**Kick-off: small right-angle speed reducer**

Builders of conveyors, feeders and rotary axes want a right-angle reducer that bolts straight to a NEMA 34 motor. We plan 30,000 a year.

**Performance**
- Ratio 50:1, 1,400 rpm in.
- 35 N m continuous output.
- 1,500 N radial load at either end face of the output hub.
- Holds a conveyor load at rest with the motor off. Hanging loads get their own brake.
- Output play under 30 arc minutes.

**Fits existing machines (size 040)**
- Output axis 50 mm above the feet; motor axis 40 mm above that, at right angles.
- Foot and top: 6.5 mm openings on 70 x 60. Rear end: 90 x 60.
- Both side faces: 36.5 mm from the middle, 60 h8 spigot, four M6 on a 75 mm circle at 45 degrees.
- Output: 18 mm shaft from either side, 6 mm key, hub 78 mm long.
- Motor: 73 mm pilot, bolts on a 69.6 mm square, 14 mm shaft 32 to 37 mm long, 5 mm key.

**Limits**
- At most 135 mm from the rear end to the motor's face.
- At most 2.5 kg.
- Dusty indoor halls, 0 to 40 °C, no fan. No oil may drip on goods.
- Customers may change oil but will not grease anything. The unit normally stands on its feet.

**Cost**
Works cost should stay below 45 dollars.

**Means**
We are a drive-technology firm with turning, milling up to five axes, gear cutting, broaching, grinding, presswork, welding, painting and assembly. Suppliers offer forgings, extrusions, heat treatment, mouldings, sintered parts, standard parts and castings of all usual kinds.

**Design reasoning**

## What 35 N m does inside the box

One worm stage gives 50:1 at a right angle and can hold at rest. I size for 40 N m and 2,000 N, to keep a margin over the brief.

- **Input:** at an estimated 60% efficiency, 40 / (50 x 0.6) = 1.33 N m. At 1,400 rpm that is 195 W in and 117 W out, so 78 W become heat.
- **Tooth force:** 40,000 / 31.33 mm wheel radius = 1,280 N. This is also the worm's thrust, in either direction. The separating force is about 1,280 x tan 20° = 465 N.
- **Output bearings:** they sit 23 mm either side of the middle. A load of 2,000 N at the hub's end, 39 mm out, puts 2,000 x 62 / 46 = 2,700 N on the nearer one. In the worst direction, gear forces raise that to about 3,400 N.

## Fitting motor, worm and wheel into 135 mm

| Choice | Taken | Alternative, and why it loses |
|---|---|---|
| Motor to worm | Motor shaft enters a hollow, keyed worm | Solid worm and coupling: front bearing ends at 44, plus a 20 stub and a 32 shaft, puts the motor face at 96. With 50 behind the axis that is 146 mm |
| Box | One piece, with a round side opening and cover | Box split along the worm axis: the joint cuts both worm bearing seats and must seal across them |
| Wheel | Bronze rim on an iron hub | All bronze: the hub alone is about 49 cm³, or 0.43 kg of bronze, against under 0.2 kg for the rim. The cost aim rules it out |
| Worm bearings | Two greased ball bearings | Taper rollers carry more thrust, but come open and need setting. They would sit above the oil, and customers will not grease them |

With the hollow worm, the motor face stands 70 mm from the output axis and the unit is 120 mm long.

## One thread, fifty teeth

The ratio and wheel radius fix the lead: 2π x 31.33 / 50 = 3.94 mm. Two starts would keep that lead and halve the tooth size, so I take one start at module 1.25. On a 17.3 mm pitch diameter the lead angle is 4.13°. Holding at rest then needs a friction coefficient above tan 4.13° x cos 20° = 0.068, which oiled steel on bronze normally gives.

The worm's core is 13.2 mm. Separating force and thrust together bend it with about 14 N m. Over a section modulus of 226 mm³ that is 63 MPa, plus 9 MPa from thrust.

The wheel's teeth wrap round the worm, so contact runs across the 12 mm face. A profile shift of +0.4 thickens the bronze roots. I estimate 380 MPa on the flanks. Handbooks allow 425 for spun-cast CuSn12, which the chilled rim must still prove in tests.

## Two paths for the thrust

Toward the motor, thrust passes from the worm's shoulder through the 6005 bearing and a shim to the flange spigot. Six M5 screws hold the flange, at 1,280 / 6 = 213 N each. The other way it passes through the 6203, a shim and a circlip. The circlip's groove wall is 1.25 mm high and sees about 9 MPa.

The worm's two shims set its 0.05 mm of end float. Shims behind the two 6006 bearings centre the wheel under the worm.

## Keeping 78 W and the oil under control

A plain box of this size has about 0.056 m² of surface. At 15 W/m²K it would run 78 / (0.056 x 15) = 93 K above the hall, so it needs fins. Five run round the wheel's drum and over the top, 7.5 mm apart.

I fill 0.08 litre of synthetic VG 320. Standing on its feet, the unit should hold oil to about 19 mm above the output axis. The lowest opening to a worm bearing lies about 20 mm above it, so at rest the greased worm bearings should stay just clear of the cold bath. Hot oil swells by a few millilitres and may reach them. The wheel and its open bearings dip in. Three lip seals close the turning exits. They have no dust lip, so their wear in dust must be tested, and type AS fitted if it is high. On the output, that also needs shorter tapers at the hub's ends, or the dust lips would stand over them without touching. Two O-rings, an end cap and a plug washer close the rest.

Closed, the box would build up an estimated 0.3 bar when hot. A breather in the oil hole on top lets this out through a 2 mm sintered disc, which keeps dust out. Its head ends 0.5 mm below the top pads, so a machine plate still fits there.

## Materials and processes at 30,000 a year

| Piece | Material | Process | What it asks of the shape |
|---|---|---|---|
| Housing | Aluminium A380 | Die cast with four slides, milled, painted | 1.5° draft, 0.5 mm stock on fits, fins along the slides' pull |
| Side cover | A380 | Die cast, turned, milled, painted | Spigot and bearing seat on one axis, pockets in the thick spigot |
| Motor flange | A380 | Die cast, turned from both sides, drilled, painted | Pockets and slots along the pull |
| Worm | 31CrMoV9 | Turned, threaded, slotted, nitrided, ground, polished | Run-out at both thread ends, chip room behind the keyway |
| Wheel hub | GJL-300 iron | Sand cast, turned, broached, ground | Keyway right through |
| Wheel rim | CuSn12 bronze | Cast round the hub against chills, turned, teeth hobbed | Bronze wraps a notched crown |

Aluminium is decided by mass. The three castings make up some 0.8 kg; in iron, 2.6 times as dense, the unit would pass 3 kg.

Nitriding needs no quench, so the worm's thread moves little and is polished instead of ground. Journals and bore are still ground.

Five-axis milling of the rim's teeth would take an estimated 83 minutes. I plunge a 20 mm hob instead, with the worm's profile, but with threads 0.12 mm thicker for the backlash and taller, rounded crests. At 60 m/min it turns about 950 times a minute and the wheel 19 times. Going 3.1 mm deep at 0.05 mm a wheel turn takes 62 turns, or just over 3 minutes. That is about 1,600 cutting hours a year.

## Bought parts

Ball bearings 6005-2RZ, 6203-2RZ and two 6006; shims, circlip, end cap, lip seals, O-rings, M5 socket screws, spring washers, and an M10 x 1 breather and closed plug, each with its washer.

## Wheel first, then the worm over it

1. Press both 6006 bearings onto the finished wheel.
2. Put a shim and the wheel in through the 70 mm side opening. The rim is 67 mm across.
3. Fit the cover with its O-ring and shim, then four screws.
4. Pass the worm in from the motor side, 4 mm high, so that its rear collar clears the teeth. Drop it into mesh. Once the worm sits in its bearings, the wrapped teeth would stop the wheel from sliding in.
5. Press on the front and rear bearings with the worm's other end backed. Add the rear shim and circlip.
6. Fit the front shim, then the flange with its greased seal and O-ring, then six screws.
7. Fit the output seals and end cap. Leak test, fill and close with the plug. The breather is packed loose and takes the plug's place once the unit stands on its feet.

## Check against the brief

| Target | Verdict |
|---|---|
| 50:1 | Met: one start, 50 teeth |
| 35 N m continuous | To be tested; sized for 40 N m, flank margin about 12% if the chilled bronze matches spun-cast; worm bearing life is open, see below |
| 1,500 N radial | Met: at 2,000 N the bearing sees 3.4 kN against 8.3 kN static rating, and its 13.2 kN dynamic rating gives about 35,000 hours at 28 rpm |
| Holds at rest | To be tested; vibration can release it, so our catalogue and manual must call for a brake motor on sloping conveyors. The brief doesn't foresee one, so the buyer must be asked. The brake on this customer's part must hold 1.6 N m, twice the 40 / 50 = 0.8 N m that the load puts on the worm without help from friction |
| Play under 30' | To be tested; (0.12 backlash + 0.05 float) / 31.3 gives 19', before bearing clearance. That may add 0.1 mm at the teeth; its sum is still to be done, and shims must cut the float if it is more |
| Mounting, shaft and motor sizes | Met as drawn: axes 50 and 90 mm up, openings on 70 x 60 and 90 x 60, 60 mm spigots, M6 on 75, 18 mm bore 78 long, 73 mm pilot, room for a 37 mm shaft; the 94 mm flange stands 15.5 mm beyond the top pads and 10.5 mm beyond the side faces, so a machine plate there must end at the box |
| 135 mm long | Met: 120 mm |
| 2.5 kg | Met: a little over 2 kg |
| 40 °C without fan, no drips | To be tested; without fins the oil would reach 133 °C, and NBR seals stand about 100. That takes 78 / (60 x 15) = 0.087 m²; the finned area must be worked out, and the fins enlarged if it is less |
| No greasing | To be tested: the worm bearings are greased for life, but the oil stands only about 1 mm below the way to them, and splash or hot, swollen oil may wash the grease out; if so, contact-sealed 2RS bearings must replace the 2RZ |
| 45 dollars | Missed until a full costing shows otherwise: the hob saves about 80 minutes a rim, but machine times and supplier prices for the whole unit have still to be worked out; served by die casting, bronze in the rim only and the unground thread |

Weak spots I must still close:

- **Worm bearing life:** at a full 40 N m, always one way, I estimate only 2,400 to 3,500 hours. That is as little as 100 days without a stop. The buyer must name the hours wanted; more than these need larger worm bearings and seats.
- **Other positions:** with the worm upright, its lower bearing lies in the oil, which can wash out the grease. It needs the 2RS type there.
- **Breather:** off its feet the unit must keep the closed plug, since oil could reach the disc. It then still builds up the 0.3 bar when hot, as it does if dust clogs the disc. On its feet, splash from the worm below may still wet the disc and seep out, so the test for drips must run with the breather fitted. Any seepage calls for a splash guard below the disc.

design.py (build123d, millimetres) builds the pieces and their assembly, and ends with product, the parts list, where each made piece names the folder of its shop programs. Its other words: bodies: what moves as one, the first standing still; joins: how the copies of a body hold; joints: a tree, each at 0 in the pose drawn; flexible: thin and springy; couples: gears, screws, belts and cables; order: each copy with the way it comes from, and how far; show: about six seconds of the product at work; stands: false if it is held, hung or bolted down; mounted: what a wall, door or bench holds; yearly: how many are made in a year; spec: the ratings, loads, sizes and flows of such a product; fills: oil, gas, sand, potting or vacuum in a vessel, not drawn; tolerances: datums, sizes and fits that matter, by piece.

FILE: design.py
"""Worm gear reducer, size 040, 50:1, with a square flange for a NEMA 34 motor."""
from math import acos, atan2, cos, degrees, hypot, pi, radians, sin, sqrt, tan

from build123d import *


# Bearings, seals, shims and washers are (bore, outside, width), O-rings (bore, cord),
# heads (diameter, height, key), keyways (width, depth).

# Castings and fits
DRAFT, STOCK, WALL, BLEND, EDGE = 1.5, 0.5, 3, 0.8, 0.6  # the last two round roots and crests
SLOPE = tan(radians(DRAFT))
PRESS, PLAY, LEAD_IN = 0.01, 0.04, 0.5  # bearings sit on k6 journals and in H7 seats
SEAL_GRIP, LIP_GRIP, GROOVE_WIDTH = 0.15, 0.2, 1.35  # an O-ring's groove is so many cords wide
RAMP_ANGLE, RAMP, COVER_RAMP = 20, 1.2, 2  # lead-ins of the bores that take seals and O-rings
SEAL_TAPER = (1.25, 2.2)  # depth and length on shaft ends that a lip passes, DIN 3760
DRILL_POINT = 140

# Mounting faces of a worm box 040, from the output axis
CENTRES = 40
HALF, TOP, WIDTH = 50, 71.5, 71  # to the feet and both ends, to the top, over the pads
BOLT_D, BOLT_X, BOLT_Y, BOLT_HIGH = 6.5, 30, 35, 55
BOLT_WASHER_D = 12  # ISO 7089 M6
SIDE, SPIGOT_D, HUB_END = 36.5, 60, 39
SIDE_CIRCLE = 75
SIDE_THREAD = dict(d=6, pitch=1, tapped=8, drilled=9.5)
FLANGE_THREAD = dict(d=5, pitch=0.8, tapped=11, drilled=12.2)  # depths
COVER_THREAD = dict(d=5, pitch=0.8, tapped=10.3, drilled=11.5)  # ends short of the oil
PLUG_THREAD = dict(d=10, pitch=1, tapped=12, drilled=14)
SCREW_GRIP, SCREW_HOLE, SCREW_SEAT = 5.5, 5.5, 10
FLANGE_SCREW, COVER_SCREW = (5, 16), (5, 12)  # ISO 4762
SCREW_HEAD, LOCK_WASHER = (8.5, 5, 4), (5.1, 8.8, 1.6)  # the split washer is drawn flat and closed
PLUG_L, PLUG_HEAD, PLUG_WASHER = 8, (14, 3, 5), (10.2, 14, 1.5)  # DIN 908 on DIN 7603
VENT_D, VENT_L = 4, 5.5  # the breather's bore, up to its sintered disc

# Housing
RELIEF, RAIL_X, FRAME = 1.5, 34.5, 5.5  # the rails lie below the corner pads
INSIDE = HALF - FRAME
PAD_TOP, PAD_FOOT = 25, 23
DIMPLE_X, DIMPLE_W, DIMPLE_L, DIMPLE_DEEP = 28.5, 9.5, 7.5, 3.5  # wedge-shaped pocket in each pad
FLUTE_X, PIP_D = 24.5, 2.5  # on the top rails
CHANNEL, WEB_X = 43, BOLT_X - BOLT_WASHER_D / 2 - BLEND  # finned channel between two side webs, which clear the bolts' washers
CHANNEL_FLOOR, CHANNEL_IN, CHANNEL_TOPS = 52, 26, (20, 24)  # its ends at the front and rear
DRUM_R, TUBE_R, TUNNEL_R = 38, 22, 18.3
FRONT_BOSS_R, REAR_BOSS_R, BOSS_END = 28, 25, 29.5
LUG_D, LUG_L, LOW_LUG_L = 9, 14, 19  # bosses round the M5 holes
FIN, FIN_PITCH, FINS, FIN_TOP, FIN_END, FIN_CORNER = 1.6, 7.5, 5, 69, 47.5, 9
CROSS_RIB, CORNER_RIB = 35.5, 5
TOP_FIN_GAPS = [(-10, 7), (-30, -9), (-26, -7), (-30, -9), (-10, 7)]  # room round the plug
SIDE_FIN_X = 29.5
SIDE_FINS = [(54, -23, 19), (45, -30, -17), (45, 15, 45), (36, 31, 45), (27, 38, 45)]  # z, from y, to y
STAR_R, SCALLOP_R, SCALLOP_AT, STAR_WALL, STAR_LOBE, STAR_OPEN = 43, 15, 50, 1.6, 9, 40  # scalloped side face
PLUG_Y, PLUG_SEAT, PLUG_SEAT_D, PLUG_BOSS_D = -19.5, 66.5, 16, 16.5

# Wheel axis, from the middle of the box
OUT_BEARING, OUT_SEAL = (30, 55, 13), (30, 52, 7)  # 6006
HUB_SHOULDER, ABUTMENT_D = 16.5, 49
OUT_SHIM = (45, 55, 0.3)  # DIN 988, picked to set the wheel's end float
OUT_JOURNAL_END = HUB_SHOULDER + OUT_BEARING[2]
OUT_SEAT = OUT_JOURNAL_END + OUT_SHIM[2] + PLAY
OUT_SEAL_AT = HUB_END - LEAD_IN - OUT_SEAL[2]
OPENING_D, COVER_D, COVER_FACE, COVER_CIRCLE = 70, 88, 25, 79
COVER_SPIGOT, SAVER_R, SAVER_W = COVER_FACE - HUB_SHOULDER, 30.6, 2.4
COVER_ROOM_D, OPENING_END, ROOM_END = COVER_D + 0.6, COVER_SPIGOT + 0.5 - COVER_FACE, 21
COVER_TOP = COVER_FACE + 3.5  # under the screw heads
COVER_RING = (67, 2)  # O-ring
OUT_BORE, OUT_KEY = 18, (6, 2.8)  # keyed hub 18, DIN 6885
OUT_LAND, OUT_RELIEF = 26, 19

# Worm axis, from the mesh toward the motor
MOTOR_FACE, WORM_NOSE = 70, 64.5
FRONT_BEARING, REAR_BEARING = (25, 47, 12), (17, 40, 12)  # 6005 and 6203
FRONT_SHOULDER, REAR_SHOULDER, END_FLOAT = 32, -27.5, 0.05
FRONT_SHIM, REAR_SHIM = (37, 47, 0.5), (28, 40, 0.5)  # DIN 988, picked to set the worm's end float
CIRCLIP, CIRCLIP_GROOVE = (34.5, 42.5, 1.75), 1.85  # DIN 472 for a bore of 40
CIRCLIP_GAP, CIRCLIP_LUG, CIRCLIP_EYE = 16, 5.6, 2.5
IN_SEAL, CAP_L = (25, 40, 7), 7  # widths
FRONT_SEAT, REAR_SEAT = FRONT_SHOULDER - 0.5, REAR_SHOULDER + 0.5
JOURNAL_END = FRONT_SHOULDER + FRONT_BEARING[2]
WORM_TAIL = REAR_SHOULDER - REAR_BEARING[2]
CIRCLIP_AT = WORM_TAIL - REAR_SHIM[2] - CIRCLIP[2]
IN_BORE, IN_KEY, IN_DEEP = 14, (5, 2.3), 37  # keyed hub 14, DIN 6885
IN_FIT_D = IN_BORE + 0.045  # middle of E8, so that the motor's shaft slides in by hand
CHIP_ROOM = (19.5, 4)  # undercut behind the blind keyway

# Motor flange: NEMA 34 mount; heights from the housing's face
FLANGE_L = MOTOR_FACE - HALF
SQUARE, SQUARE_R, PLATE, POCKET, RIB = 94, 7.5, 10, 7, 2.5
PILOT_D, PILOT_DEEP, RING_R = 73, 4.5, 40
SLOT_W, SLOT_FROM, SLOT_TO = 7.5, 49, 55.5
BELL_R, FLOOR_R, GUSSET_R, FLANGE_CIRCLE = 34.5, 28.5, 24, 56
FLANGE_SPIGOT = HALF - JOURNAL_END - FRONT_SHIM[2] - END_FLOAT
FLANGE_RING = (44.5, 1.5)  # O-ring
IN_SEAL_AT, SEAL_SHOULDER_D = SCREW_GRIP - LEAD_IN - IN_SEAL[2], 36

# Gear set: one right-hand start
MODULE, TEETH, PRESSURE, BACKLASH = 1.25, 50, 20, 0.12
SHIFT = 0.4  # profile shift, which thickens the roots of the bronze teeth
LEAD_ANGLE = 4.13  # at the pitch point; self-locking at rest, but not under vibration
LEAD = pi * MODULE / cos(radians(LEAD_ANGLE))
WHEEL_R = TEETH * LEAD / (2 * pi)
WORM_R = CENTRES - WHEEL_R - SHIFT * MODULE
DEDENDUM, FLANK_RUN_ON = 1.25 * MODULE, 0.2  # the wheel's flanks run on past the worm's crest into round roots
ROOT_GAP = LEAD / 2 - 2 * DEDENDUM * tan(radians(PRESSURE))
THREAD_END, NECK_END, NECK_R, FRONT_COLLAR_R, REAR_COLLAR_R = 15, 20, 6.5, 14.5, 10.6
UNDERCUT, CENTRE_HOLE = 0.6, (1.5, 2.6)  # for the grinder
RIM_W, RIM_R, RIM_BORE = 12, 33.5, 41
THROAT_R = WORM_R - MODULE  # the teeth wrap round the worm
WORM_LIFT = REAR_COLLAR_R + 0.3 - THROAT_R  # lets the rear collar pass over the wheel
CROWN_R, CROWN_W, CROWN_NOTCHES, NOTCH_R = 25, 7, 8, 3
HUB_R, HUB_STOCK = 19, 2

WORM_TURN, WHEEL_TURN = 165, 234  # where the keyways stand
THREAD_PHASE = -LEAD * (270 - WORM_TURN) / 360  # a gap of the thread lies over a tooth

WORM_AXIS = Plane.XZ.shift_origin((0, 0, CENTRES))
IN_WEB = Plane.YZ.offset(WEB_X - 1)  # ribs start inside the web
FROM_BASE = (Align.CENTER, Align.CENTER, Align.MIN)


def polar(r, angle):
    return r * cos(radians(angle)), r * sin(radians(angle))


def circle_of(d, count, start=0):
    return [polar(d / 2, start + k * 360 / count) for k in range(count)]


SIDE_HOLES, COVER_HOLES, FLANGE_HOLES = circle_of(SIDE_CIRCLE, 4, 45), circle_of(COVER_CIRCLE, 4), circle_of(FLANGE_CIRCLE, 6)
FIN_PLACES = [(k - FINS // 2) * FIN_PITCH for k in range(FINS)]


def turned(outline, axis=Plane.XY):
    """The solid that an outline of (radius, height) sweeps about a plane's normal; a third number rounds that corner."""
    with BuildPart() as body:
        with BuildSketch(Plane.XZ) as section:
            Polygon(*[corner[:2] for corner in outline], align=None)
            for r, z, radius in (corner for corner in outline if len(corner) == 3):
                fillet(section.vertices().sort_by_distance((r, z))[0], radius)
        revolve(axis=Axis.Z)
    return axis * body.part


def ring(bore, outside, width, at=0, axis=Plane.XY):
    return turned([(bore / 2, at), (outside / 2, at), (outside / 2, at + width), (bore / 2, at + width)], axis)


def flare(ramp):
    return ramp * tan(radians(RAMP_ANGLE))


def seat(d, mouth, floor, axis=Plane.XY, ramp=0):
    """The room of a bore with a chamfer at its mouth, or a ramp of that length for rubber."""
    wide, long = (flare(ramp), ramp) if ramp else (LEAD_IN, LEAD_IN)
    return turned([(0, mouth), (d / 2 + wide, mouth), (d / 2, mouth + (long if floor > mouth else -long)), (d / 2, floor), (0, floor)], axis)


def cored(d, floor, mouth, *blend):
    """Outline of the core for a bore, from its floor out, with stock and draft."""
    r = d / 2 - STOCK
    return [(r - abs(mouth - floor) * SLOPE / 2, floor, *blend), (r + abs(mouth - floor) * SLOPE / 2, mouth)]


def tapped_hole(d, pitch, tapped, drilled):
    core = (d - pitch) / 2
    tip = drilled + core / tan(radians(DRILL_POINT / 2))
    return turned([(0, 0), (d / 2, 0), (d / 2, -tapped), (core, -tapped), (core, -drilled), (0, -tip)])


def core_pin(thread, floor, mouth):
    """The tapered lead that is cast where a hole will be tapped."""
    return turned([(0, floor), *cored(thread["d"] - thread["pitch"], floor, mouth, BLEND), (0, mouth)])


def drafted(sketch, plane, height, angle=DRAFT, blend=0):
    """A sketch raised from a plane, narrowing as it rises, its far edges rounded."""
    with BuildPart() as body:
        for face in sketch.faces():
            with BuildPart() as one:
                extrude(face, height, dir=(0, 0, 1))
                draft(one.faces().sort_by(Axis.Z)[1:-1], Plane.XY, angle)
                if blend:
                    fillet(one.edges().group_by(Axis.Z)[-1], blend)
    return plane * body.part


def rib(plane, start, end, height, crest=FIN):
    """A drafted rib with round ends that stands on a plane."""
    with BuildPart() as body:
        with BuildSketch(plane):
            SlotCenterPoint((Vector(start) + Vector(end)) / 2, end, crest + 2 * height * SLOPE)
        extrude(amount=height, taper=DRAFT)
        fillet(body.faces().sort_by(Axis(plane.origin, plane.z_dir))[-1].edges(), EDGE)
    return body.part


def star_boss(base, floor, open_lobes, open_at):
    """The scalloped side face as cast: four solid lobes, four hollow ones and the spigot."""
    with BuildSketch() as star:
        Circle(STAR_R)
        with PolarLocations(SCALLOP_AT, 8, 22.5):
            Circle(SCALLOP_R, mode=Mode.SUBTRACT)
        fillet([v for v in star.vertices() if abs(v.Y) > 1], WALL)
    with BuildSketch() as hollows:
        offset(star.sketch, -STAR_WALL)
        Circle(SPIGOT_D / 2 + STOCK, mode=Mode.SUBTRACT)
        with PolarLocations(SIDE_CIRCLE / 2, 4, 45):
            Rectangle(SCALLOP_R * 2, STAR_LOBE, mode=Mode.SUBTRACT)
        fillet([v for v in hollows.vertices() if abs(abs(v.X) - abs(v.Y)) < STAR_LOBE], 1.1)
    with BuildPart() as boss:
        add([drafted(star.sketch, Plane.XY.offset(base), SIDE + STOCK - base), ring(0, 2 * (STAR_R + 1), -1, base)])
        fillet([e for e in boss.edges().filter_by_position(Axis.Z, base - 0.01, base + 0.01) if e.radius < STAR_R + 0.5], BLEND)
        down = Plane((0, 0, SIDE + STOCK), x_dir=(0, 1, 0), z_dir=(0, 0, -1))
        add(drafted(hollows.sketch, down, SIDE + STOCK - floor, blend=EDGE), mode=Mode.SUBTRACT)
        with BuildSketch(down), PolarLocations(open_at, open_lobes):
            Rectangle(STAR_LOBE, 2 * STAR_LOBE, align=(Align.MIN, Align.CENTER))
        extrude(amount=SIDE + STOCK - floor, taper=DRAFT, mode=Mode.SUBTRACT)
        with BuildSketch(Plane.XY.offset(SIDE)):
            Circle(SPIGOT_D / 2 + STOCK - 0.1)
        extrude(amount=HUB_END + STOCK - SIDE, taper=DRAFT)
        with Locations(*SIDE_HOLES):
            add(core_pin(SIDE_THREAD, base - STOCK, SIDE + STOCK), mode=Mode.SUBTRACT)
    return boss.part


def housing_frame():
    """Two side frames with corner pads, and the channels between them."""
    end, top, middle = HALF + STOCK, TOP + STOCK, (TOP - HALF) / 2
    with BuildPart() as dimple:
        with BuildSketch(), Locations((0, -FRAME - STOCK)):
            RectangleRounded(DIMPLE_W, DIMPLE_L, BLEND)
        with BuildSketch(Plane.XY.offset(-DIMPLE_DEEP - STOCK)), Locations((0, -FRAME - 2.8)):
            RectangleRounded(DIMPLE_W - 1, 1.6, EDGE)
        loft()
        mirror(about=Plane((0, 0, 0), z_dir=(0, 1, -1)))
    with BuildPart() as frame:
        for z, pad, up in ((top, PAD_TOP, 1), (-end, PAD_FOOT, -1)):
            reach, ramp = pad + STOCK, RELIEF + STOCK
            with BuildSketch(Plane.YZ):
                Polygon(*[(end - a, z - up * b) for a, b in ((0, 0), (reach, 0), (reach + 1, ramp), (reach + 1, reach + 1), (ramp, reach + 1), (0, reach))], align=None)
            extrude(amount=WIDTH / 2, both=True)
            with Locations(*[Location((x, end, z), (0, 90 - 90 * up, 0)) for x in (-DIMPLE_X, DIMPLE_X)]):
                add(dimple.part, mode=Mode.SUBTRACT)
        mirror(about=Plane.XZ)
        with Locations((0, 0, middle)):
            Box(2 * RAIL_X, 2 * (HALF - RELIEF), TOP + HALF - 2 * RELIEF)
        for side, channel_top in zip((-1, 1), CHANNEL_TOPS):
            with BuildPart(mode=Mode.SUBTRACT) as recess:
                with BuildSketch(Plane((side * WIDTH / 2, 0, middle), x_dir=(0, 1, 0), z_dir=(-side, 0, 0))):
                    RectangleRounded(2 * INSIDE, TOP + HALF - 2 * FRAME, 2)
                extrude(amount=WIDTH / 2 - WEB_X, taper=DRAFT)
                fillet(recess.edges().group_by(Axis.X)[0 if side > 0 else -1], BLEND)
            with BuildSketch(Plane((side * FLUTE_X, 0, TOP - RELIEF), x_dir=(1, 0, 0), z_dir=(0, 0, -1))):  # flute along the top rail
                Rectangle(WALL, 2 * (HALF - PAD_TOP - RELIEF))
            extrude(amount=1, taper=30, mode=Mode.SUBTRACT)
            with BuildSketch(Plane((0, side * end, channel_top - HALF), x_dir=(1, 0, 0), z_dir=(0, -side, 0))):
                Rectangle(CHANNEL, 2 * HALF)
            extrude(amount=end - CHANNEL_IN, taper=DRAFT, mode=Mode.SUBTRACT)
        with BuildSketch(Plane.XY.offset(TOP - RELIEF)), Locations((-BOLT_X, 0)):
            Circle(PIP_D / 2)
        extrude(amount=EDGE, taper=30)
        with BuildSketch(Plane.XY.offset(-end)):
            Rectangle(CHANNEL, 3 * HALF)
        extrude(amount=end - CHANNEL_IN, taper=DRAFT, mode=Mode.SUBTRACT)
        for length, floor in ((3 * HALF, FIN_TOP), (2 * (HALF - RELIEF - WALL), CHANNEL_FLOOR)):
            with BuildSketch(Plane.YX.offset(-top)):
                Rectangle(length, CHANNEL)
            extrude(amount=top - floor, taper=DRAFT, mode=Mode.SUBTRACT)
    return frame.part


def bearing_core():
    floor, mouth = OUT_SEAT - STOCK, HUB_SHOULDER - STOCK
    return turned([(0, floor), *cored(OUT_BEARING[1], floor, mouth, BLEND), (0, mouth)])


def wheel_core():
    """The room of the wheel and its bearing, which is drawn out through the cover's opening."""
    mouth, r, boss = -COVER_FACE - STOCK, OPENING_D / 2 - STOCK / 2, OUT_BEARING[1] / 2 + WALL
    with BuildPart() as core:
        add(turned([(0, mouth), (r, mouth), (r - 0.9, ROOM_END, BLEND), (boss + 0.3, ROOM_END, BLEND), (boss, HUB_SHOULDER), (0, HUB_SHOULDER)]))
        add(bearing_core())
        with Locations(*COVER_HOLES):
            add(core_pin(COVER_THREAD, mouth + COVER_THREAD["tapped"], mouth))
    return Plane.YZ * core.part


def seal_core(axis=Plane.XY):
    return turned([(0, OUT_SEAT - STOCK), (ABUTMENT_D / 2 - 0.2, OUT_SEAT - STOCK), (ABUTMENT_D / 2, OUT_SEAL_AT + STOCK),
                   *cored(OUT_SEAL[1], OUT_SEAL_AT + STOCK, HUB_END + STOCK, STOCK), (0, HUB_END + STOCK)], axis)


def worm_core():
    """The worm's tunnel: two cores that meet over the wheel."""
    end, front, rear = HALF + STOCK, FRONT_SEAT - 0.5, REAR_SEAT + 0.5
    return turned([(0, end), *cored(FRONT_BEARING[1], front, end)[::-1], (TUNNEL_R + front * SLOPE, front - 1.5), (TUNNEL_R, 0),
                   (TUNNEL_R - rear * SLOPE, rear), *cored(REAR_BEARING[1], rear, -end), (0, -end)], WORM_AXIS)


def drum_fin():
    """A fin that runs round the drum from one bearing boss of the worm to the other."""
    tip, top = FIN_END + 1.5 * FIN_CORNER, CHANNEL_IN + 1
    flank = [(DRUM_R - 1, WALL), (DRUM_R, WALL), (DRUM_R, FIN / 2 + (tip - DRUM_R) * SLOPE, BLEND), (tip, FIN / 2)]
    with BuildPart() as fin:
        with BuildSketch(Plane.YZ) as outline:
            with Locations((0, top)):
                Rectangle(2 * FIN_END, FIN_END + top, align=(Align.CENTER, Align.MAX))
            chamfer(outline.vertices().group_by(Axis.Y)[0], FIN_CORNER)
        extrude(amount=FIN_PITCH, both=True)
        add(turned(flank + [(r, -x, *blend) for r, x, *blend in flank[::-1]], Plane.YZ), mode=Mode.INTERSECT)
    return fin.part


def side_ribs():
    """Short fins and corner gussets on both webs."""
    corners = [(-INSIDE, -INSIDE), (INSIDE, -INSIDE), (INSIDE, TOP - FRAME), (-INSIDE, TOP - FRAME)]
    with BuildPart() as ribs:
        add([rib(IN_WEB, (start, z), (stop, z), SIDE_FIN_X - WEB_X + 1) for z, start, stop in SIDE_FINS])
        for k, corner in enumerate(corners):
            with BuildSketch(IN_WEB.location * Pos(corner) * Rot(Z=45 + 90 * k) * Rot(X=90)):
                Polygon((0, 0), (CORNER_RIB, 0), (CORNER_RIB - 1, CORNER_RIB), (0, RAIL_X - WEB_X), align=None)
            extrude(amount=WALL / 2, both=True, taper=15)
        mirror(about=Plane.YZ)
    return ribs.part


def gear_case():
    """The worm's tube and the wheel's drum, with their fins and bosses."""
    end, floor, height = HALF + STOCK, Plane.XY.offset(CHANNEL_FLOOR), FIN_TOP - CHANNEL_FLOOR
    with BuildPart() as case:
        add(ring(0, 2 * TUBE_R, 2 * INSIDE, -INSIDE, WORM_AXIS))
        add([rib(floor, (x, a), (x, b), height - BLEND)
             for x, (front, rear) in zip(FIN_PLACES, TOP_FIN_GAPS) for a, b in ((1 - CROSS_RIB, front), (rear, CROSS_RIB - 1))])
        fillet(case.edges(Select.NEW), BLEND)
        for side, r in ((1, FRONT_BOSS_R), (-1, REAR_BOSS_R)):
            boss = [(0, end), (r, end), (r + (end - BOSS_END) * SLOPE, BOSS_END), (TUBE_R - 1, BOSS_END - WALL), (0, BOSS_END - WALL)]
            add(turned([(x, side * y) for x, y in boss], WORM_AXIS))
        add(ring(0, 2 * DRUM_R, CHANNEL + 2, -CHANNEL / 2 - 1, Plane.YZ))
        for x, y in FLANGE_HOLES:  # the lower lugs run on into the drum, the upper ones down to the channel's floor
            r, length = LUG_D / 2, LOW_LUG_L if y < -1 else LUG_L
            with Locations(WORM_AXIS.location * Pos(x, y, HALF)):
                add(turned([(0, STOCK), (r, STOCK), (r + length * SLOPE, 1 - length), (r - 1, -length), (0, -length - 0.3)]))
            if y > 1:
                add(rib(floor, (x, r - FIN_END), (x, -CROSS_RIB - r - 0.5), CENTRES + y - CHANNEL_FLOOR + 0.5, LUG_D + 1))
        with Locations(*[(x, 0) for x in FIN_PLACES]):
            add(drum_fin())
        add([rib(floor, (-CHANNEL / 2, y), (CHANNEL / 2, y), height, RIB) for y in (-CROSS_RIB, CROSS_RIB)])
        with BuildSketch(floor), Locations((0, PLUG_Y)):
            Circle(PLUG_BOSS_D / 2)
        extrude(amount=PLUG_SEAT + STOCK - CHANNEL_FLOOR, taper=DRAFT)
    return case.part


def housing_casting():
    with BuildPart() as casting:
        add(ring(0, 2 * INSIDE + 1, WALL, -COVER_FACE - STOCK, Plane.YZ))  # land for the cover
        with BuildSketch(IN_WEB), PolarLocations(INSIDE - 0.5, 3, 180, 270):  # three hollow lobes are tied to the rails
            Rectangle(WALL + 1, STAR_LOBE - 1)
        extrude(amount=RAIL_X - WEB_X + 1, taper=DRAFT)
        add([housing_frame(), gear_case(), side_ribs(), Plane.YZ * star_boss(WEB_X, WEB_X + 1, 1, STAR_OPEN)])
        add(worm_core(), mode=Mode.SUBTRACT)
        add([rib(Plane.YZ.offset(2 - COVER_FACE), polar(OPENING_D / 2 - 2, 90 * k), hole, LUG_L - 2, LUG_D)
             for k, hole in enumerate(COVER_HOLES)])  # bosses of the cover screws
        add([wheel_core(), seal_core(Plane.YZ)], mode=Mode.SUBTRACT)
    return casting.part


def make_housing():
    top, feet, front, rear = Plane.XY.offset(TOP - FRAME), Plane.XY.offset(-HALF), Plane.XZ.offset(INSIDE), Plane.XZ.offset(-HALF)
    with BuildPart() as holes:
        for face, at, open_sided in ((top, -BOLT_Y, False), (top, BOLT_Y, False), (front, -BOLT_Y, False), (rear, BOLT_HIGH, False),
                                     (feet, -BOLT_Y, True), (feet, BOLT_Y, True), (rear, -BOLT_Y, True)):
            with BuildSketch(face.offset(-1)):
                for side in (-1, 1):
                    if open_sided:
                        SlotCenterPoint((side * WIDTH / 2, at), (side * BOLT_X, at), BOLT_D)
                    else:
                        with Locations((side * BOLT_X, at)):
                            Circle(BOLT_D / 2)
            extrude(amount=FRAME + 2)
        for face, places, thread in ((Plane.YZ.offset(SIDE), SIDE_HOLES, SIDE_THREAD), (Plane.ZY.offset(COVER_FACE), COVER_HOLES, COVER_THREAD),
                                     (WORM_AXIS.offset(HALF), FLANGE_HOLES, FLANGE_THREAD), (Plane.XY.offset(PLUG_SEAT), [(0, PLUG_Y)], PLUG_THREAD)):
            with Locations(face), Locations(*places):
                add(tapped_hole(**thread))
        with Locations((0, PLUG_Y, PLUG_SEAT)):
            Cylinder(PLUG_SEAT_D / 2, WALL, align=FROM_BASE)
    with BuildPart() as bores:
        add([ring(SPIGOT_D, 2 * HALF, WALL, SIDE, Plane.YZ), seat(OUT_SEAL[1], HUB_END, OUT_SEAL_AT, Plane.YZ, RAMP)])
        add([ring(0, COVER_ROOM_D, -WALL - 1, -COVER_FACE, Plane.YZ),  # seats of cover, bearings and circlip
             seat(OPENING_D, -COVER_FACE, OPENING_END, Plane.YZ, COVER_RAMP), seat(OUT_BEARING[1], HUB_SHOULDER, OUT_SEAT, Plane.YZ),
             seat(FRONT_BEARING[1], HALF, FRONT_SEAT, WORM_AXIS, RAMP), seat(REAR_BEARING[1], -HALF, REAR_SEAT, WORM_AXIS, RAMP),
             ring(0, CIRCLIP[1], CIRCLIP_GROOVE, CIRCLIP_AT, WORM_AXIS)])
    with BuildPart() as housing:
        add(housing_casting())
        with Locations((0, 0, -HALF)):
            Box(2 * HUB_END, 2 * HALF, HALF + TOP, align=FROM_BASE, mode=Mode.INTERSECT)
        add([bores.part, holes.part], mode=Mode.SUBTRACT)
    return housing.part


def spigot_cut(d, face, length, o_ring):
    """What the lathe takes off round a spigot that points down from a face, with its O-ring groove."""
    r, tip, root = (d - PLAY) / 2, face - length, o_ring[0] / 2
    high, low = (face - (length + side * GROOVE_WIDTH * o_ring[1]) / 2 for side in (-1, 1))
    return turned([(HALF, face), (r, face), (r, high), (root, high), (root, low), (r, low),
                   (r, tip + LEAD_IN), (r - LEAD_IN, tip), (HALF, tip)])


def cover_casting():
    top, back, tip, r = COVER_TOP + STOCK, COVER_FACE - STOCK, HUB_SHOULDER - STOCK, OPENING_D / 2 + STOCK
    with BuildSketch() as savers:  # pockets that keep the spigot's wall even
        for angle in range(0, 360, 45):
            SlotArc(Edge.make_circle(SAVER_R, start_angle=angle - 17, end_angle=angle + 17), SAVER_W)
    with BuildPart() as casting:
        add([star_boss(top, top, len(COVER_HOLES), COVER_CIRCLE / 2 - WALL), ring(0, 2 * HALF, top - tip, tip)])
        add(turned([(0, HALF), (COVER_D / 2 - (HALF - back) * SLOPE, HALF), (COVER_D / 2, back), (r + 0.2, back, BLEND), (r - 0.1, tip), (0, tip)]), mode=Mode.INTERSECT)
        add([seal_core(), bearing_core(), drafted(savers.sketch, Plane.XY.offset(tip), COVER_SPIGOT - 1, blend=EDGE)], mode=Mode.SUBTRACT)
    return casting.part


def make_side_cover():
    with BuildPart() as cover:
        add(cover_casting())
        add(ring(0, 2 * HALF, HUB_END - HUB_SHOULDER, HUB_SHOULDER), mode=Mode.INTERSECT)
        add([spigot_cut(OPENING_D, COVER_FACE, COVER_SPIGOT, COVER_RING), seat(OUT_BEARING[1], HUB_SHOULDER, OUT_SEAT),
             ring(SPIGOT_D, 2 * HALF, WALL, SIDE), seat(OUT_SEAL[1], HUB_END, OUT_SEAL_AT, ramp=RAMP)], mode=Mode.SUBTRACT)
        with Locations((0, 0, SIDE)), Locations(*SIDE_HOLES):
            add(tapped_hole(**SIDE_THREAD), mode=Mode.SUBTRACT)
        with Locations((0, 0, SIDE)), Locations(*COVER_HOLES):
            CounterBoreHole(SCREW_HOLE / 2, SCREW_SEAT / 2, SIDE - COVER_TOP)
    return cover.part


def flange_casting():
    face, back, tip, r = FLANGE_L + STOCK, FLANGE_L - PLATE, -FLANGE_SPIGOT - STOCK, FRONT_BEARING[1] / 2 + STOCK
    down, slot_at, slot_l = Plane.YX.offset(-face), (SLOT_FROM + SLOT_TO) / 2, SLOT_TO - SLOT_FROM
    with BuildPart() as gussets:
        for angle in range(30, 360, 60):
            add(rib(Plane.XY.offset(SCREW_GRIP - 1), polar(GUSSET_R - 1, angle), polar(BELL_R, angle), PLATE))
        add(turned([(GUSSET_R - 1.5, SCREW_GRIP - 1), (FLOOR_R, SCREW_GRIP - 1), (BELL_R + 0.5, back - 1), (BELL_R + 0.5, back + WALL)]), mode=Mode.INTERSECT)
    with BuildPart() as casting:
        with BuildSketch(down):
            RectangleRounded(SQUARE, SQUARE, SQUARE_R)
        extrude(amount=face - back, taper=DRAFT)
        add(turned([(0, back), (RING_R - 1, back), (BELL_R + WALL, back - 1.5), (BELL_R, 2.5), (FLOOR_R + 1, 1.5), (FLOOR_R, -STOCK), (r + 0.2, -STOCK, BLEND), (r - 0.1, tip), (0, tip)]))
        with Locations(*FLANGE_HOLES):
            add(turned([(0, back), (SCREW_SEAT, back), (SCREW_SEAT - 2, 2.5), (SCREW_SEAT / 2 + 0.5, 1), (SCREW_SEAT / 2, -STOCK), (0, -STOCK)]))
        add(turned([(0, face), *cored(PILOT_D, face - PILOT_DEEP, face, BLEND)[::-1], (BELL_R, face - PILOT_DEEP), (BELL_R - 0.5, back - 1, WALL), (FLOOR_R, SCREW_GRIP),
                    *cored(IN_SEAL[1], IN_SEAL_AT + STOCK, SCREW_GRIP, STOCK)[::-1], (SEAL_SHOULDER_D / 2 + 0.2, IN_SEAL_AT + STOCK), (SEAL_SHOULDER_D / 2, tip), (0, tip)]), mode=Mode.SUBTRACT)
        add(gussets.part)
        with BuildPart(mode=Mode.SUBTRACT) as pockets:
            with BuildSketch(down) as outline:
                Rectangle(SQUARE - 2 * RIB, SQUARE - 2 * RIB)
                Circle(RING_R, mode=Mode.SUBTRACT)
                with PolarLocations(RING_R, 8):
                    Rectangle(RING_R, RIB, mode=Mode.SUBTRACT)
                with PolarLocations(SLOT_FROM + PLATE, 4, 45):
                    SlotCenterToCenter(2 * PLATE, SLOT_W + 2 * RIB, mode=Mode.SUBTRACT)
                fillet(outline.vertices(), 1.1)
            extrude(amount=POCKET + STOCK, taper=2 * DRAFT)
            fillet(pockets.edges().group_by(Axis.Z)[0], EDGE)
        with BuildSketch(down), PolarLocations(slot_at, 4, 45):
            SlotCenterToCenter(slot_l, SLOT_W)
        extrude(amount=face - back, taper=DRAFT, mode=Mode.SUBTRACT)
    return casting.part


def make_motor_flange():
    with BuildPart() as flange:
        add(flange_casting())
        add(ring(0, 2 * SQUARE, FLANGE_L + FLANGE_SPIGOT, -FLANGE_SPIGOT), mode=Mode.INTERSECT)
        add([spigot_cut(FRONT_BEARING[1], 0, FLANGE_SPIGOT, FLANGE_RING), seat(PILOT_D + PLAY, FLANGE_L, FLANGE_L - PILOT_DEEP)], mode=Mode.SUBTRACT)
        add(seat(IN_SEAL[1], SCREW_GRIP, IN_SEAL_AT, ramp=RAMP), mode=Mode.SUBTRACT)
        with Locations((0, 0, FLANGE_L)), Locations(*FLANGE_HOLES):
            CounterBoreHole(SCREW_HOLE / 2, SCREW_SEAT / 2, FLANGE_L - SCREW_GRIP)
    return flange.part


def keyway(bore, key, start, end):
    with BuildPart() as room:
        with Locations((0, 0, start)):
            Box(bore / 2 + key[1], key[0], end - start, align=(Align.MIN, Align.CENTER, Align.MIN))
    return room.part


def worm_outline(stock=0):
    """From the motor end to the front collar, and from the tail to it; stock stays on what is ground."""
    land, front, rear = (FRONT_BEARING[0] - PLAY) / 2 + stock, (FRONT_BEARING[0] + PRESS) / 2 + stock, (REAR_BEARING[0] + PRESS) / 2 + stock
    tip, crest = WORM_R + MODULE, THREAD_END - 3.5
    relief = lambda r, z, way: [(r, z + 3 * way), (r - stock - UNDERCUT, z + 1.5 * way), (r - stock - UNDERCUT, z, BLEND)]
    nose = [(land - SEAL_TAPER[0], WORM_NOSE), (land, WORM_NOSE - SEAL_TAPER[1]), (land, JOURNAL_END + 1), (front, JOURNAL_END), *relief(front, FRONT_SHOULDER, 1),
            (FRONT_COLLAR_R, FRONT_SHOULDER), (FRONT_COLLAR_R, FRONT_SHOULDER - 5)]
    tail = [(rear - 1, WORM_TAIL), (rear, WORM_TAIL + 1), *relief(rear, REAR_SHOULDER, -1), (REAR_COLLAR_R, REAR_SHOULDER), (REAR_COLLAR_R, REAR_SHOULDER + 3),
            (NECK_R, -NECK_END), (NECK_R, -THREAD_END), (tip, -crest), (tip, crest), (NECK_R, THREAD_END), (NECK_R, NECK_END)]
    return nose, tail


def make_worm():
    nose, tail = worm_outline()
    root, depth, floor = WORM_R - DEDENDUM, 2.5 * MODULE, WORM_NOSE - IN_DEEP
    flank = ROOT_GAP / 2 + depth * tan(radians(PRESSURE))
    with BuildPart() as groove:
        with BuildLine():
            Helix(LEAD, LEAD, WORM_R)
        with BuildSketch(Plane.XZ):
            Polygon((root, -ROOT_GAP / 2), (root + depth, -flank), (root + depth, flank), (root, ROOT_GAP / 2), align=None)
        sweep(is_frenet=True)
    with BuildPart() as worm:
        add(turned([(0, WORM_NOSE), *nose, *tail[::-1], (CENTRE_HOLE[0], WORM_TAIL), (0, WORM_TAIL + CENTRE_HOLE[1])]))
        for turn in range(-4, 5):
            add(Pos(Z=THREAD_PHASE + turn * LEAD) * groove.part, mode=Mode.SUBTRACT)
        for room in (seat(IN_FIT_D, WORM_NOSE, floor), ring(0, *CHIP_ROOM, floor), keyway(IN_BORE, IN_KEY, floor + 1, WORM_NOSE)):
            add(room, mode=Mode.SUBTRACT)
    return worm.part


def hub_casting():
    """A double cone with a notched crown that the rim is cast round."""
    r, end = OUT_BEARING[0] / 2 + HUB_STOCK, HUB_END + HUB_STOCK
    with BuildSketch() as crown:
        Circle(CROWN_R)
        with PolarLocations(CROWN_R, CROWN_NOTCHES):
            Circle(NOTCH_R, mode=Mode.SUBTRACT)
        fillet(crown.vertices(), 1.5)
    with BuildPart() as casting:
        add(drafted(crown.sketch, Plane.XY, CROWN_W / 2, 2 * DRAFT, BLEND))
        Cone(r + end * SLOPE, r, end, align=FROM_BASE)
        fillet(casting.edges().filter_by_position(Axis.Z, CROWN_W / 2 - 0.1, CROWN_W / 2 + 0.1).sort_by(SortBy.LENGTH)[-1], 2)
        mirror(about=Plane.XY)
    return casting.part


def hub_outline(stock=0):
    """Seal land, journal and shoulder at one end."""
    land, journal = (OUT_BEARING[0] - PLAY) / 2 + stock, (OUT_BEARING[0] + PRESS) / 2 + stock
    return [(land - SEAL_TAPER[0], HUB_END), (land, HUB_END - SEAL_TAPER[1]), (land, OUT_JOURNAL_END + 1), (journal, OUT_JOURNAL_END), (journal, HUB_SHOULDER), (HUB_R, HUB_SHOULDER)]


def make_wheel_hub():
    r, relief = OUT_BORE / 2, HUB_END - OUT_LAND
    with BuildPart() as hub:
        add(hub_casting())
        half = [(OUT_RELIEF / 2, relief), (r, relief), (r, HUB_END - 1), (r + 1, HUB_END), *hub_outline(), (RIM_R, HUB_SHOULDER)]
        add(turned(half + [(x, -z) for x, z in half[::-1]]), mode=Mode.INTERSECT)
        add(keyway(OUT_BORE, OUT_KEY, -HUB_END, HUB_END), mode=Mode.SUBTRACT)
    return hub.part


def tooth_gap(z):
    """The gap at z from the wheel's middle, where the worm's section rolls on the pitch circle as a rack."""
    screw, slope = LEAD / (2 * pi), tan(radians(PRESSURE))

    def flank(side, depth):  # depth: from the worm's axis toward the wheel's
        r, x = hypot(depth, z), CENTRES - depth
        on_rack = side * ((LEAD / 2 + BACKLASH) / 2 - (r - WORM_R) * slope) + screw * atan2(z, depth)
        y = (WHEEL_R - x) / (side * slope * depth / r + screw * z / r ** 2)  # it touches when its normal meets the pitch point
        return polar(hypot(x, y), degrees(atan2(y, x) + (on_rack - y) / WHEEL_R))

    root, tip = sqrt((WORM_R + MODULE + FLANK_RUN_ON) ** 2 - z ** 2), CENTRES - RIM_R - 0.1
    left, right = ([flank(side, tip + (root - tip) * k / 3) for k in range(4)] for side in (1, -1))
    with BuildSketch(Plane.XY.offset(z)) as gap:
        with BuildLine():
            first = Spline(left)
            TangentArc(left[-1], right[-1], tangent=first % 1)
            Spline(right[::-1])
            Line(right[0], left[0])
        make_face()
    return gap.sketch.face()


def make_wheel_rim():
    """Throated teeth, which touch the worm along lines across their whole width."""
    with BuildPart() as gap:
        loft([tooth_gap((RIM_W + 0.2) * k / 8) for k in range(-4, 5)])
    with BuildPart() as rim:
        add(ring(RIM_BORE, 2 * RIM_R, RIM_W, -RIM_W / 2))
        chamfer(rim.edges().filter_by(GeomType.CIRCLE).group_by(SortBy.RADIUS)[-1], LEAD_IN)
        Torus(CENTRES, THROAT_R, mode=Mode.SUBTRACT)
        add(hub_casting(), mode=Mode.SUBTRACT)
        with PolarLocations(0, TEETH, 180 / TEETH):
            add(gap.part, mode=Mode.SUBTRACT)
    return rim.part


def make_bearing(bore, outside, width):  # a deep-groove bearing as two plain rings, without seals or the balls that carry the thrust
    race = bore + 0.32 * (outside - bore)
    return ring(bore, race, width), ring(race + 0.1, outside, width)


def make_lip_seal(bore, outside, width, dents):  # without its steel insert and garter spring
    """DIN 3760; the closed side looks up, and case and lip are drawn into what they press on."""
    lip, case = bore / 2 - LIP_GRIP, outside / 2 + SEAL_GRIP
    with BuildPart() as seal:
        add(turned([(case, 0), (case, width), (lip + 3, width), (lip + 2.5, width - 0.7), (lip + 0.5, width - 0.7), (lip + 0.5, 3), (lip, 2.5), (lip, 1.5), (lip + 0.5, 1),
                    (lip + 1.5, 1), (lip + 2, width - 2), (case - 1.2, width - 2), (case - 1.2, 0)]))
        with Locations((0, 0, width)), PolarLocations((lip + 3 + case) / 2, dents, 22.5):
            Box(2, 1, 1, mode=Mode.SUBTRACT)
    return seal.part


def make_end_cap():
    r = REAR_BEARING[1] / 2 + SEAL_GRIP
    return turned([(0, 0), (r, 0), (r, CAP_L), (r - 1.2, CAP_L), (r - 1.2, 1.5), (0, 1.5)])


def make_circlip():
    bore, outside, width = CIRCLIP  # as fitted
    eyes = (outside - CIRCLIP_LUG) / 2 - 0.2
    with BuildPart() as clip:
        with BuildSketch():
            Circle(outside / 2)
            Circle(bore / 2, mode=Mode.SUBTRACT)
            Rectangle(CIRCLIP_GAP, outside, align=(Align.CENTER, Align.MIN), mode=Mode.SUBTRACT)
            with Locations(*[polar(eyes, degrees(acos(side * CIRCLIP_GAP / 2 / eyes))) for side in (-1, 1)]):
                Circle(CIRCLIP_LUG / 2)
                Circle(CIRCLIP_EYE / 2, mode=Mode.SUBTRACT)
        extrude(amount=width)
    return clip.part


def make_o_ring(bore, cord):  # drawn round, into the bore that squeezes it
    with BuildPart() as o_ring:
        Torus((bore + cord) / 2, cord / 2)
    return o_ring.part


def make_socket_screw(d, length, head_d, head_h, key):
    with BuildPart() as screw:
        add(turned([(0, -length), (d / 2 - 0.5, -length), (d / 2, 0.5 - length), (d / 2, 0), (head_d / 2, 0), (head_d / 2, head_h - 0.4), (head_d / 2 - 0.4, head_h), (0, head_h)]))
        with BuildSketch(Plane.XY.offset(head_h)):
            RegularPolygon(key / 2, 6, major_radius=False)
        extrude(amount=-0.7 * key, mode=Mode.SUBTRACT)
    return screw.part


def make_breather():
    """A socket plug with a bore that ends at the sintered disc, 2 mm thick, under its socket."""
    with BuildPart() as breather:
        add(make_socket_screw(PLUG_THREAD["d"], PLUG_L, *PLUG_HEAD))
        add(ring(0, VENT_D, VENT_L, -PLUG_L), mode=Mode.SUBTRACT)
    return breather.part


if __name__ == "__main__":
    box = Pos(Z=HALF)
    near, far, shaft = box * Plane.YZ.location, box * Plane.ZY.location, box * WORM_AXIS.location
    front, rear, output = make_bearing(*FRONT_BEARING), make_bearing(*REAR_BEARING), make_bearing(*OUT_BEARING)
    flange_screw, cover_screw = make_socket_screw(*FLANGE_SCREW, *SCREW_HEAD), make_socket_screw(*COVER_SCREW, *SCREW_HEAD)
    washer, seal = ring(*LOCK_WASHER), make_lip_seal(*OUT_SEAL, 12)
    assembly = Compound(children=[
        box * make_housing(),  # Housing-1
        far * make_side_cover(),  # Side cover-1
        shaft * Pos(Z=HALF) * make_motor_flange(),  # Motor flange-1
        shaft * Rot(Z=WORM_TURN) * make_worm(),  # Worm-1
        near * Rot(Z=WHEEL_TURN) * make_wheel_hub(),  # Wheel hub-1
        near * Rot(Z=WHEEL_TURN) * make_wheel_rim(),  # Wheel rim-1
        shaft * Pos(Z=FRONT_SHOULDER) * front[0],  # Front bearing inner-1
        shaft * Pos(Z=FRONT_SHOULDER) * front[1],  # Front bearing outer-1
        shaft * Pos(Z=WORM_TAIL) * rear[0],  # Rear bearing inner-1
        shaft * Pos(Z=WORM_TAIL) * rear[1],  # Rear bearing outer-1
        *[side * Pos(Z=HUB_SHOULDER) * output[0] for side in (near, far)],  # Output bearing inner
        *[side * Pos(Z=HUB_SHOULDER) * output[1] for side in (near, far)],  # Output bearing outer
        *[side * Pos(Z=OUT_SEAT - OUT_SHIM[2]) * ring(*OUT_SHIM) for side in (near, far)],  # Output shim
        shaft * Pos(Z=JOURNAL_END) * ring(*FRONT_SHIM),  # Front shim-1
        shaft * Pos(Z=WORM_TAIL - REAR_SHIM[2]) * ring(*REAR_SHIM),  # Rear shim-1
        shaft * Pos(Z=CIRCLIP_AT) * make_circlip(),  # Circlip-1
        shaft * Pos(Z=CIRCLIP_AT - CAP_L) * make_end_cap(),  # End cap-1
        shaft * Pos(Z=HALF + IN_SEAL_AT) * make_lip_seal(*IN_SEAL, 4),  # Input seal-1
        *[side * Pos(Z=OUT_SEAL_AT) * seal for side in (near, far)],  # Output seal
        shaft * Pos(Z=HALF - FLANGE_SPIGOT / 2) * make_o_ring(*FLANGE_RING),  # Flange O-ring-1
        far * Pos(Z=COVER_FACE - COVER_SPIGOT / 2) * make_o_ring(*COVER_RING),  # Cover O-ring-1
        *[shaft * Pos(x, y, HALF + SCREW_GRIP) * washer for x, y in FLANGE_HOLES],  # Flange lock washer
        *[shaft * Pos(x, y, HALF + SCREW_GRIP + LOCK_WASHER[2]) * flange_screw for x, y in FLANGE_HOLES],  # Flange screw
        *[far * Pos(x, y, COVER_TOP) * cover_screw for x, y in COVER_HOLES],  # Cover screw
        box * Pos(0, PLUG_Y, PLUG_SEAT) * ring(*PLUG_WASHER),  # Plug washer-1
        box * Pos(0, PLUG_Y, PLUG_SEAT + PLUG_WASHER[2]) * make_breather(),  # Breather-1
    ])


def bearing(name, n=1):
    return [f"{name} bearing inner-{n}", f"{name} bearing outer-{n}"]


def put(copies, way, travel):
    return {"put": copies, "from": way, "travel": travel}


NEAR, FAR, FRONT, REAR, ABOVE = [1, 0, 0], [-1, 0, 0], [0, -1, 0], [0, 1, 0], [0, 0, 1]
DIE_CAST = {"material": "aluminium A380", "finish": "#c4c7cc paint"}
NITRILE = {"material": "rubber NBR", "finish": "black rubber"}
YELLOW_ZINC = "brass"  # the coat is yellow-passivated zinc
product = {
    "name": "Worm gear reducer 040, 50:1",
    "yearly": 30000,
    "pieces": {
        "Housing": {"folder": "housing", **DIE_CAST},
        "Side cover": {"folder": "side_cover", **DIE_CAST},
        "Motor flange": {"folder": "motor_flange", **DIE_CAST},
        "Worm": {"folder": "worm", "material": "nitriding steel 31CrMoV9", "finish": "blackened steel"},
        "Wheel hub": {"folder": "wheel_hub", "material": "cast iron GJL-300", "finish": "steel"},
        "Wheel rim": {"folder": "wheel_rim", "material": "bronze CuSn12", "finish": "bronze"},
        # The worm's bearings stand above the oil and hold their own grease behind gap seals; the wheel's are open and dip in it
        **{f"{name} bearing {part}": {"bought": f"ball bearing {number}-2RZ, greased for life", "material": "bearing steel 100Cr6", "finish": "steel"}
           for name, number in (("Front", 6005), ("Rear", 6203)) for part in ("inner", "outer")},
        **{f"Output bearing {part}": {"bought": "BEARING 6006"} for part in ("inner", "outer")},
        **{f"{name} shim": {"bought": "shim ring DIN 988 %gx%gx%g" % size, "material": "steel DC01", "finish": "steel"}
           for name, size in (("Front", FRONT_SHIM), ("Rear", REAR_SHIM), ("Output", OUT_SHIM))},
        "Circlip": {"bought": "internal circlip DIN 472 40x1.75", "material": "spring steel", "finish": "blackened steel", "flexible": True},
        # Cap and lip seals are a thin skin of rubber on a steel case
        "End cap": {"bought": "sealing end cap 40x7, NBR on steel", **NITRILE},
        "Input seal": {"bought": "radial shaft lip seal DIN 3760 25x40x7", **NITRILE},
        "Output seal": {"bought": "radial shaft lip seal DIN 3760 30x52x7", **NITRILE},
        "Flange O-ring": {"bought": "ORING %gx%g" % FLANGE_RING, **NITRILE},
        "Cover O-ring": {"bought": "ORING %gx%g" % COVER_RING, **NITRILE},
        "Plug washer": {"bought": "sealing washer DIN 7603 A 10x14x1.5", "material": "vulcanised fibre", "finish": "black plastic"},  # bare black fibre
        "Flange lock washer": {"bought": "spring lock washer DIN 7980 M5", "material": "spring steel", "finish": YELLOW_ZINC},
        "Flange screw": {"bought": "ISO4762 M%dx%d" % FLANGE_SCREW, "material": "bolt steel 23MnB4", "finish": YELLOW_ZINC},
        "Cover screw": {"bought": "ISO4762 M%dx%d" % COVER_SCREW, "material": "bolt steel 23MnB4", "finish": YELLOW_ZINC},
        "Breather": {"bought": "breather plug M10x1 with sintered bronze disc", "material": "cold-heading steel C10C", "finish": "zinc steel",
                     "threads": [{"male": True, "d": PLUG_THREAD["d"], "pitch": PLUG_THREAD["pitch"], "from": [0, 0, 0], "to": [0, 0, -PLUG_L]}]},
    },
    "bodies": {
        "case": ["Housing-1"],
        "worm": ["Worm-1", "Front bearing inner-1", "Rear bearing inner-1"],
        "wheel": ["Wheel hub-1", "Wheel rim-1", "Output bearing inner-1", "Output bearing inner-2"],
    },
    "joins": [
        ["Wheel rim-1", "Wheel hub-1", "overmould"],  # the bronze is cast round the notched crown and shrinks onto it
        ["Front bearing inner-1", "Worm-1", "press"], ["Rear bearing inner-1", "Worm-1", "press"],
        ["Output bearing inner-1", "Wheel hub-1", "press"], ["Output bearing inner-2", "Wheel hub-1", "press"],
        ["Input seal-1", "Motor flange-1", "press"], ["End cap-1", "Housing-1", "press"],
        ["Output seal-1", "Housing-1", "press"], ["Output seal-2", "Side cover-1", "press"],
    ],
    "joints": [
        {"name": "input", "type": "hinge", "on": "case", "moves": "worm", "at": [0, 0, HALF + CENTRES], "axis": FRONT},
        {"name": "output", "type": "hinge", "on": "case", "moves": "wheel", "at": [0, 0, HALF], "axis": FAR},
    ],
    "couples": [{"follows": "output", "drive": "input", "ratio": 1 / TEETH, "between": ["Wheel rim-1", "Worm-1"]}],
    "order": [
        {"put": ["Housing-1"]},
        # The rim is not slid on: it is poured round the raw hub, and both are machined afterwards
        {"group": "wheel", "steps": [{"put": ["Wheel hub-1"]}, put(["Wheel rim-1"], NEAR, 55), put(bearing("Output", 1), NEAR, 30), put(bearing("Output", 2), FAR, 30)]},
        put(["Output shim-1"], FAR, 70),
        put(["@wheel"], FAR, 85),
        {"group": "cover", "steps": [{"put": ["Side cover-1"]}, put(["Cover O-ring-1"], NEAR, 15), put(["Output shim-2"], NEAR, 20)]},
        put(["@cover"], FAR, 30),
        put([f"Cover screw-{n + 1}" for n in range(len(COVER_HOLES))], FAR, 25),
        {"put": ["Worm-1"], "path": [[0, 0, WORM_LIFT], [0, -100, 0]]},  # it passes over the wheel and drops into mesh
        put(bearing("Front"), FRONT, 40),  # each is pressed on while an anvil centres and backs the worm's other end
        put(bearing("Rear"), REAR, 30),
        put(["Rear shim-1"], REAR, 20),
        put(["Circlip-1"], REAR, 20),
        put(["Front shim-1"], FRONT, 30),
        {"group": "flange", "steps": [{"put": ["Motor flange-1"]}, put(["Input seal-1"], FRONT, 30), put(["Flange O-ring-1"], REAR, 15)]},  # the seal is packed with grease behind its lip
        put(["@flange"], FRONT, 30),
        put([f"Flange lock washer-{n + 1}" for n in range(len(FLANGE_HOLES))], FRONT, 20),
        put([f"Flange screw-{n + 1}" for n in range(len(FLANGE_HOLES))], FRONT, 35),
        put(["Output seal-1"], NEAR, 15),
        put(["Output seal-2"], FAR, 15),
        put(["End cap-1"], REAR, 15),
        put(["Plug washer-1"], ABOVE, 15),  # the leak test and the oil fill come before this step
        put(["Breather-1"], ABOVE, 20),  # on site, in place of the closed plug that the unit ships with
    ],
    "show": [{"move": {"input": 180 * TEETH}, "seconds": 6, "steady": True}],
    "fills": [{"in": "Housing-1", "of": "synthetic gear oil VG 320", "litres": 0.08}],
    "stands": False,
    "mounted": ["Housing-1"],
    "tolerances": {"Worm": {"features": [{"at": [0, 0, JOURNAL_END], "d": IN_FIT_D, "size": "JS8"}]}},  # 14 E8
    "spec": {
        "size": [SQUARE, HALF + MOTOR_FACE, HALF + CENTRES + SQUARE / 2],
        "grams": 2030,
        "mates": [["Motor flange-1", "NEMA 34 mount"], ["Worm-1", "keyed hub 14", [0, -WORM_NOSE, HALF + CENTRES], FRONT],
                  ["Wheel hub-1", "keyed hub 18"], ["Housing-1", "worm box 040"],
                  ["Side cover-1", "worm box 040", [-SIDE, 0, HALF], FAR]],
        "work": [{"drive": "input", "by": "motor", "out": "output", "travel": 360 / TEETH, "newtons": 40000, "rated": 1330}],  # N mm, at 60% efficiency
        "loads": [{"joint": "output", "newton_metres": 40}, {"on": "Wheel hub-1", "newtons": 2000, "way": [0, 0, -1]}],
    },
}
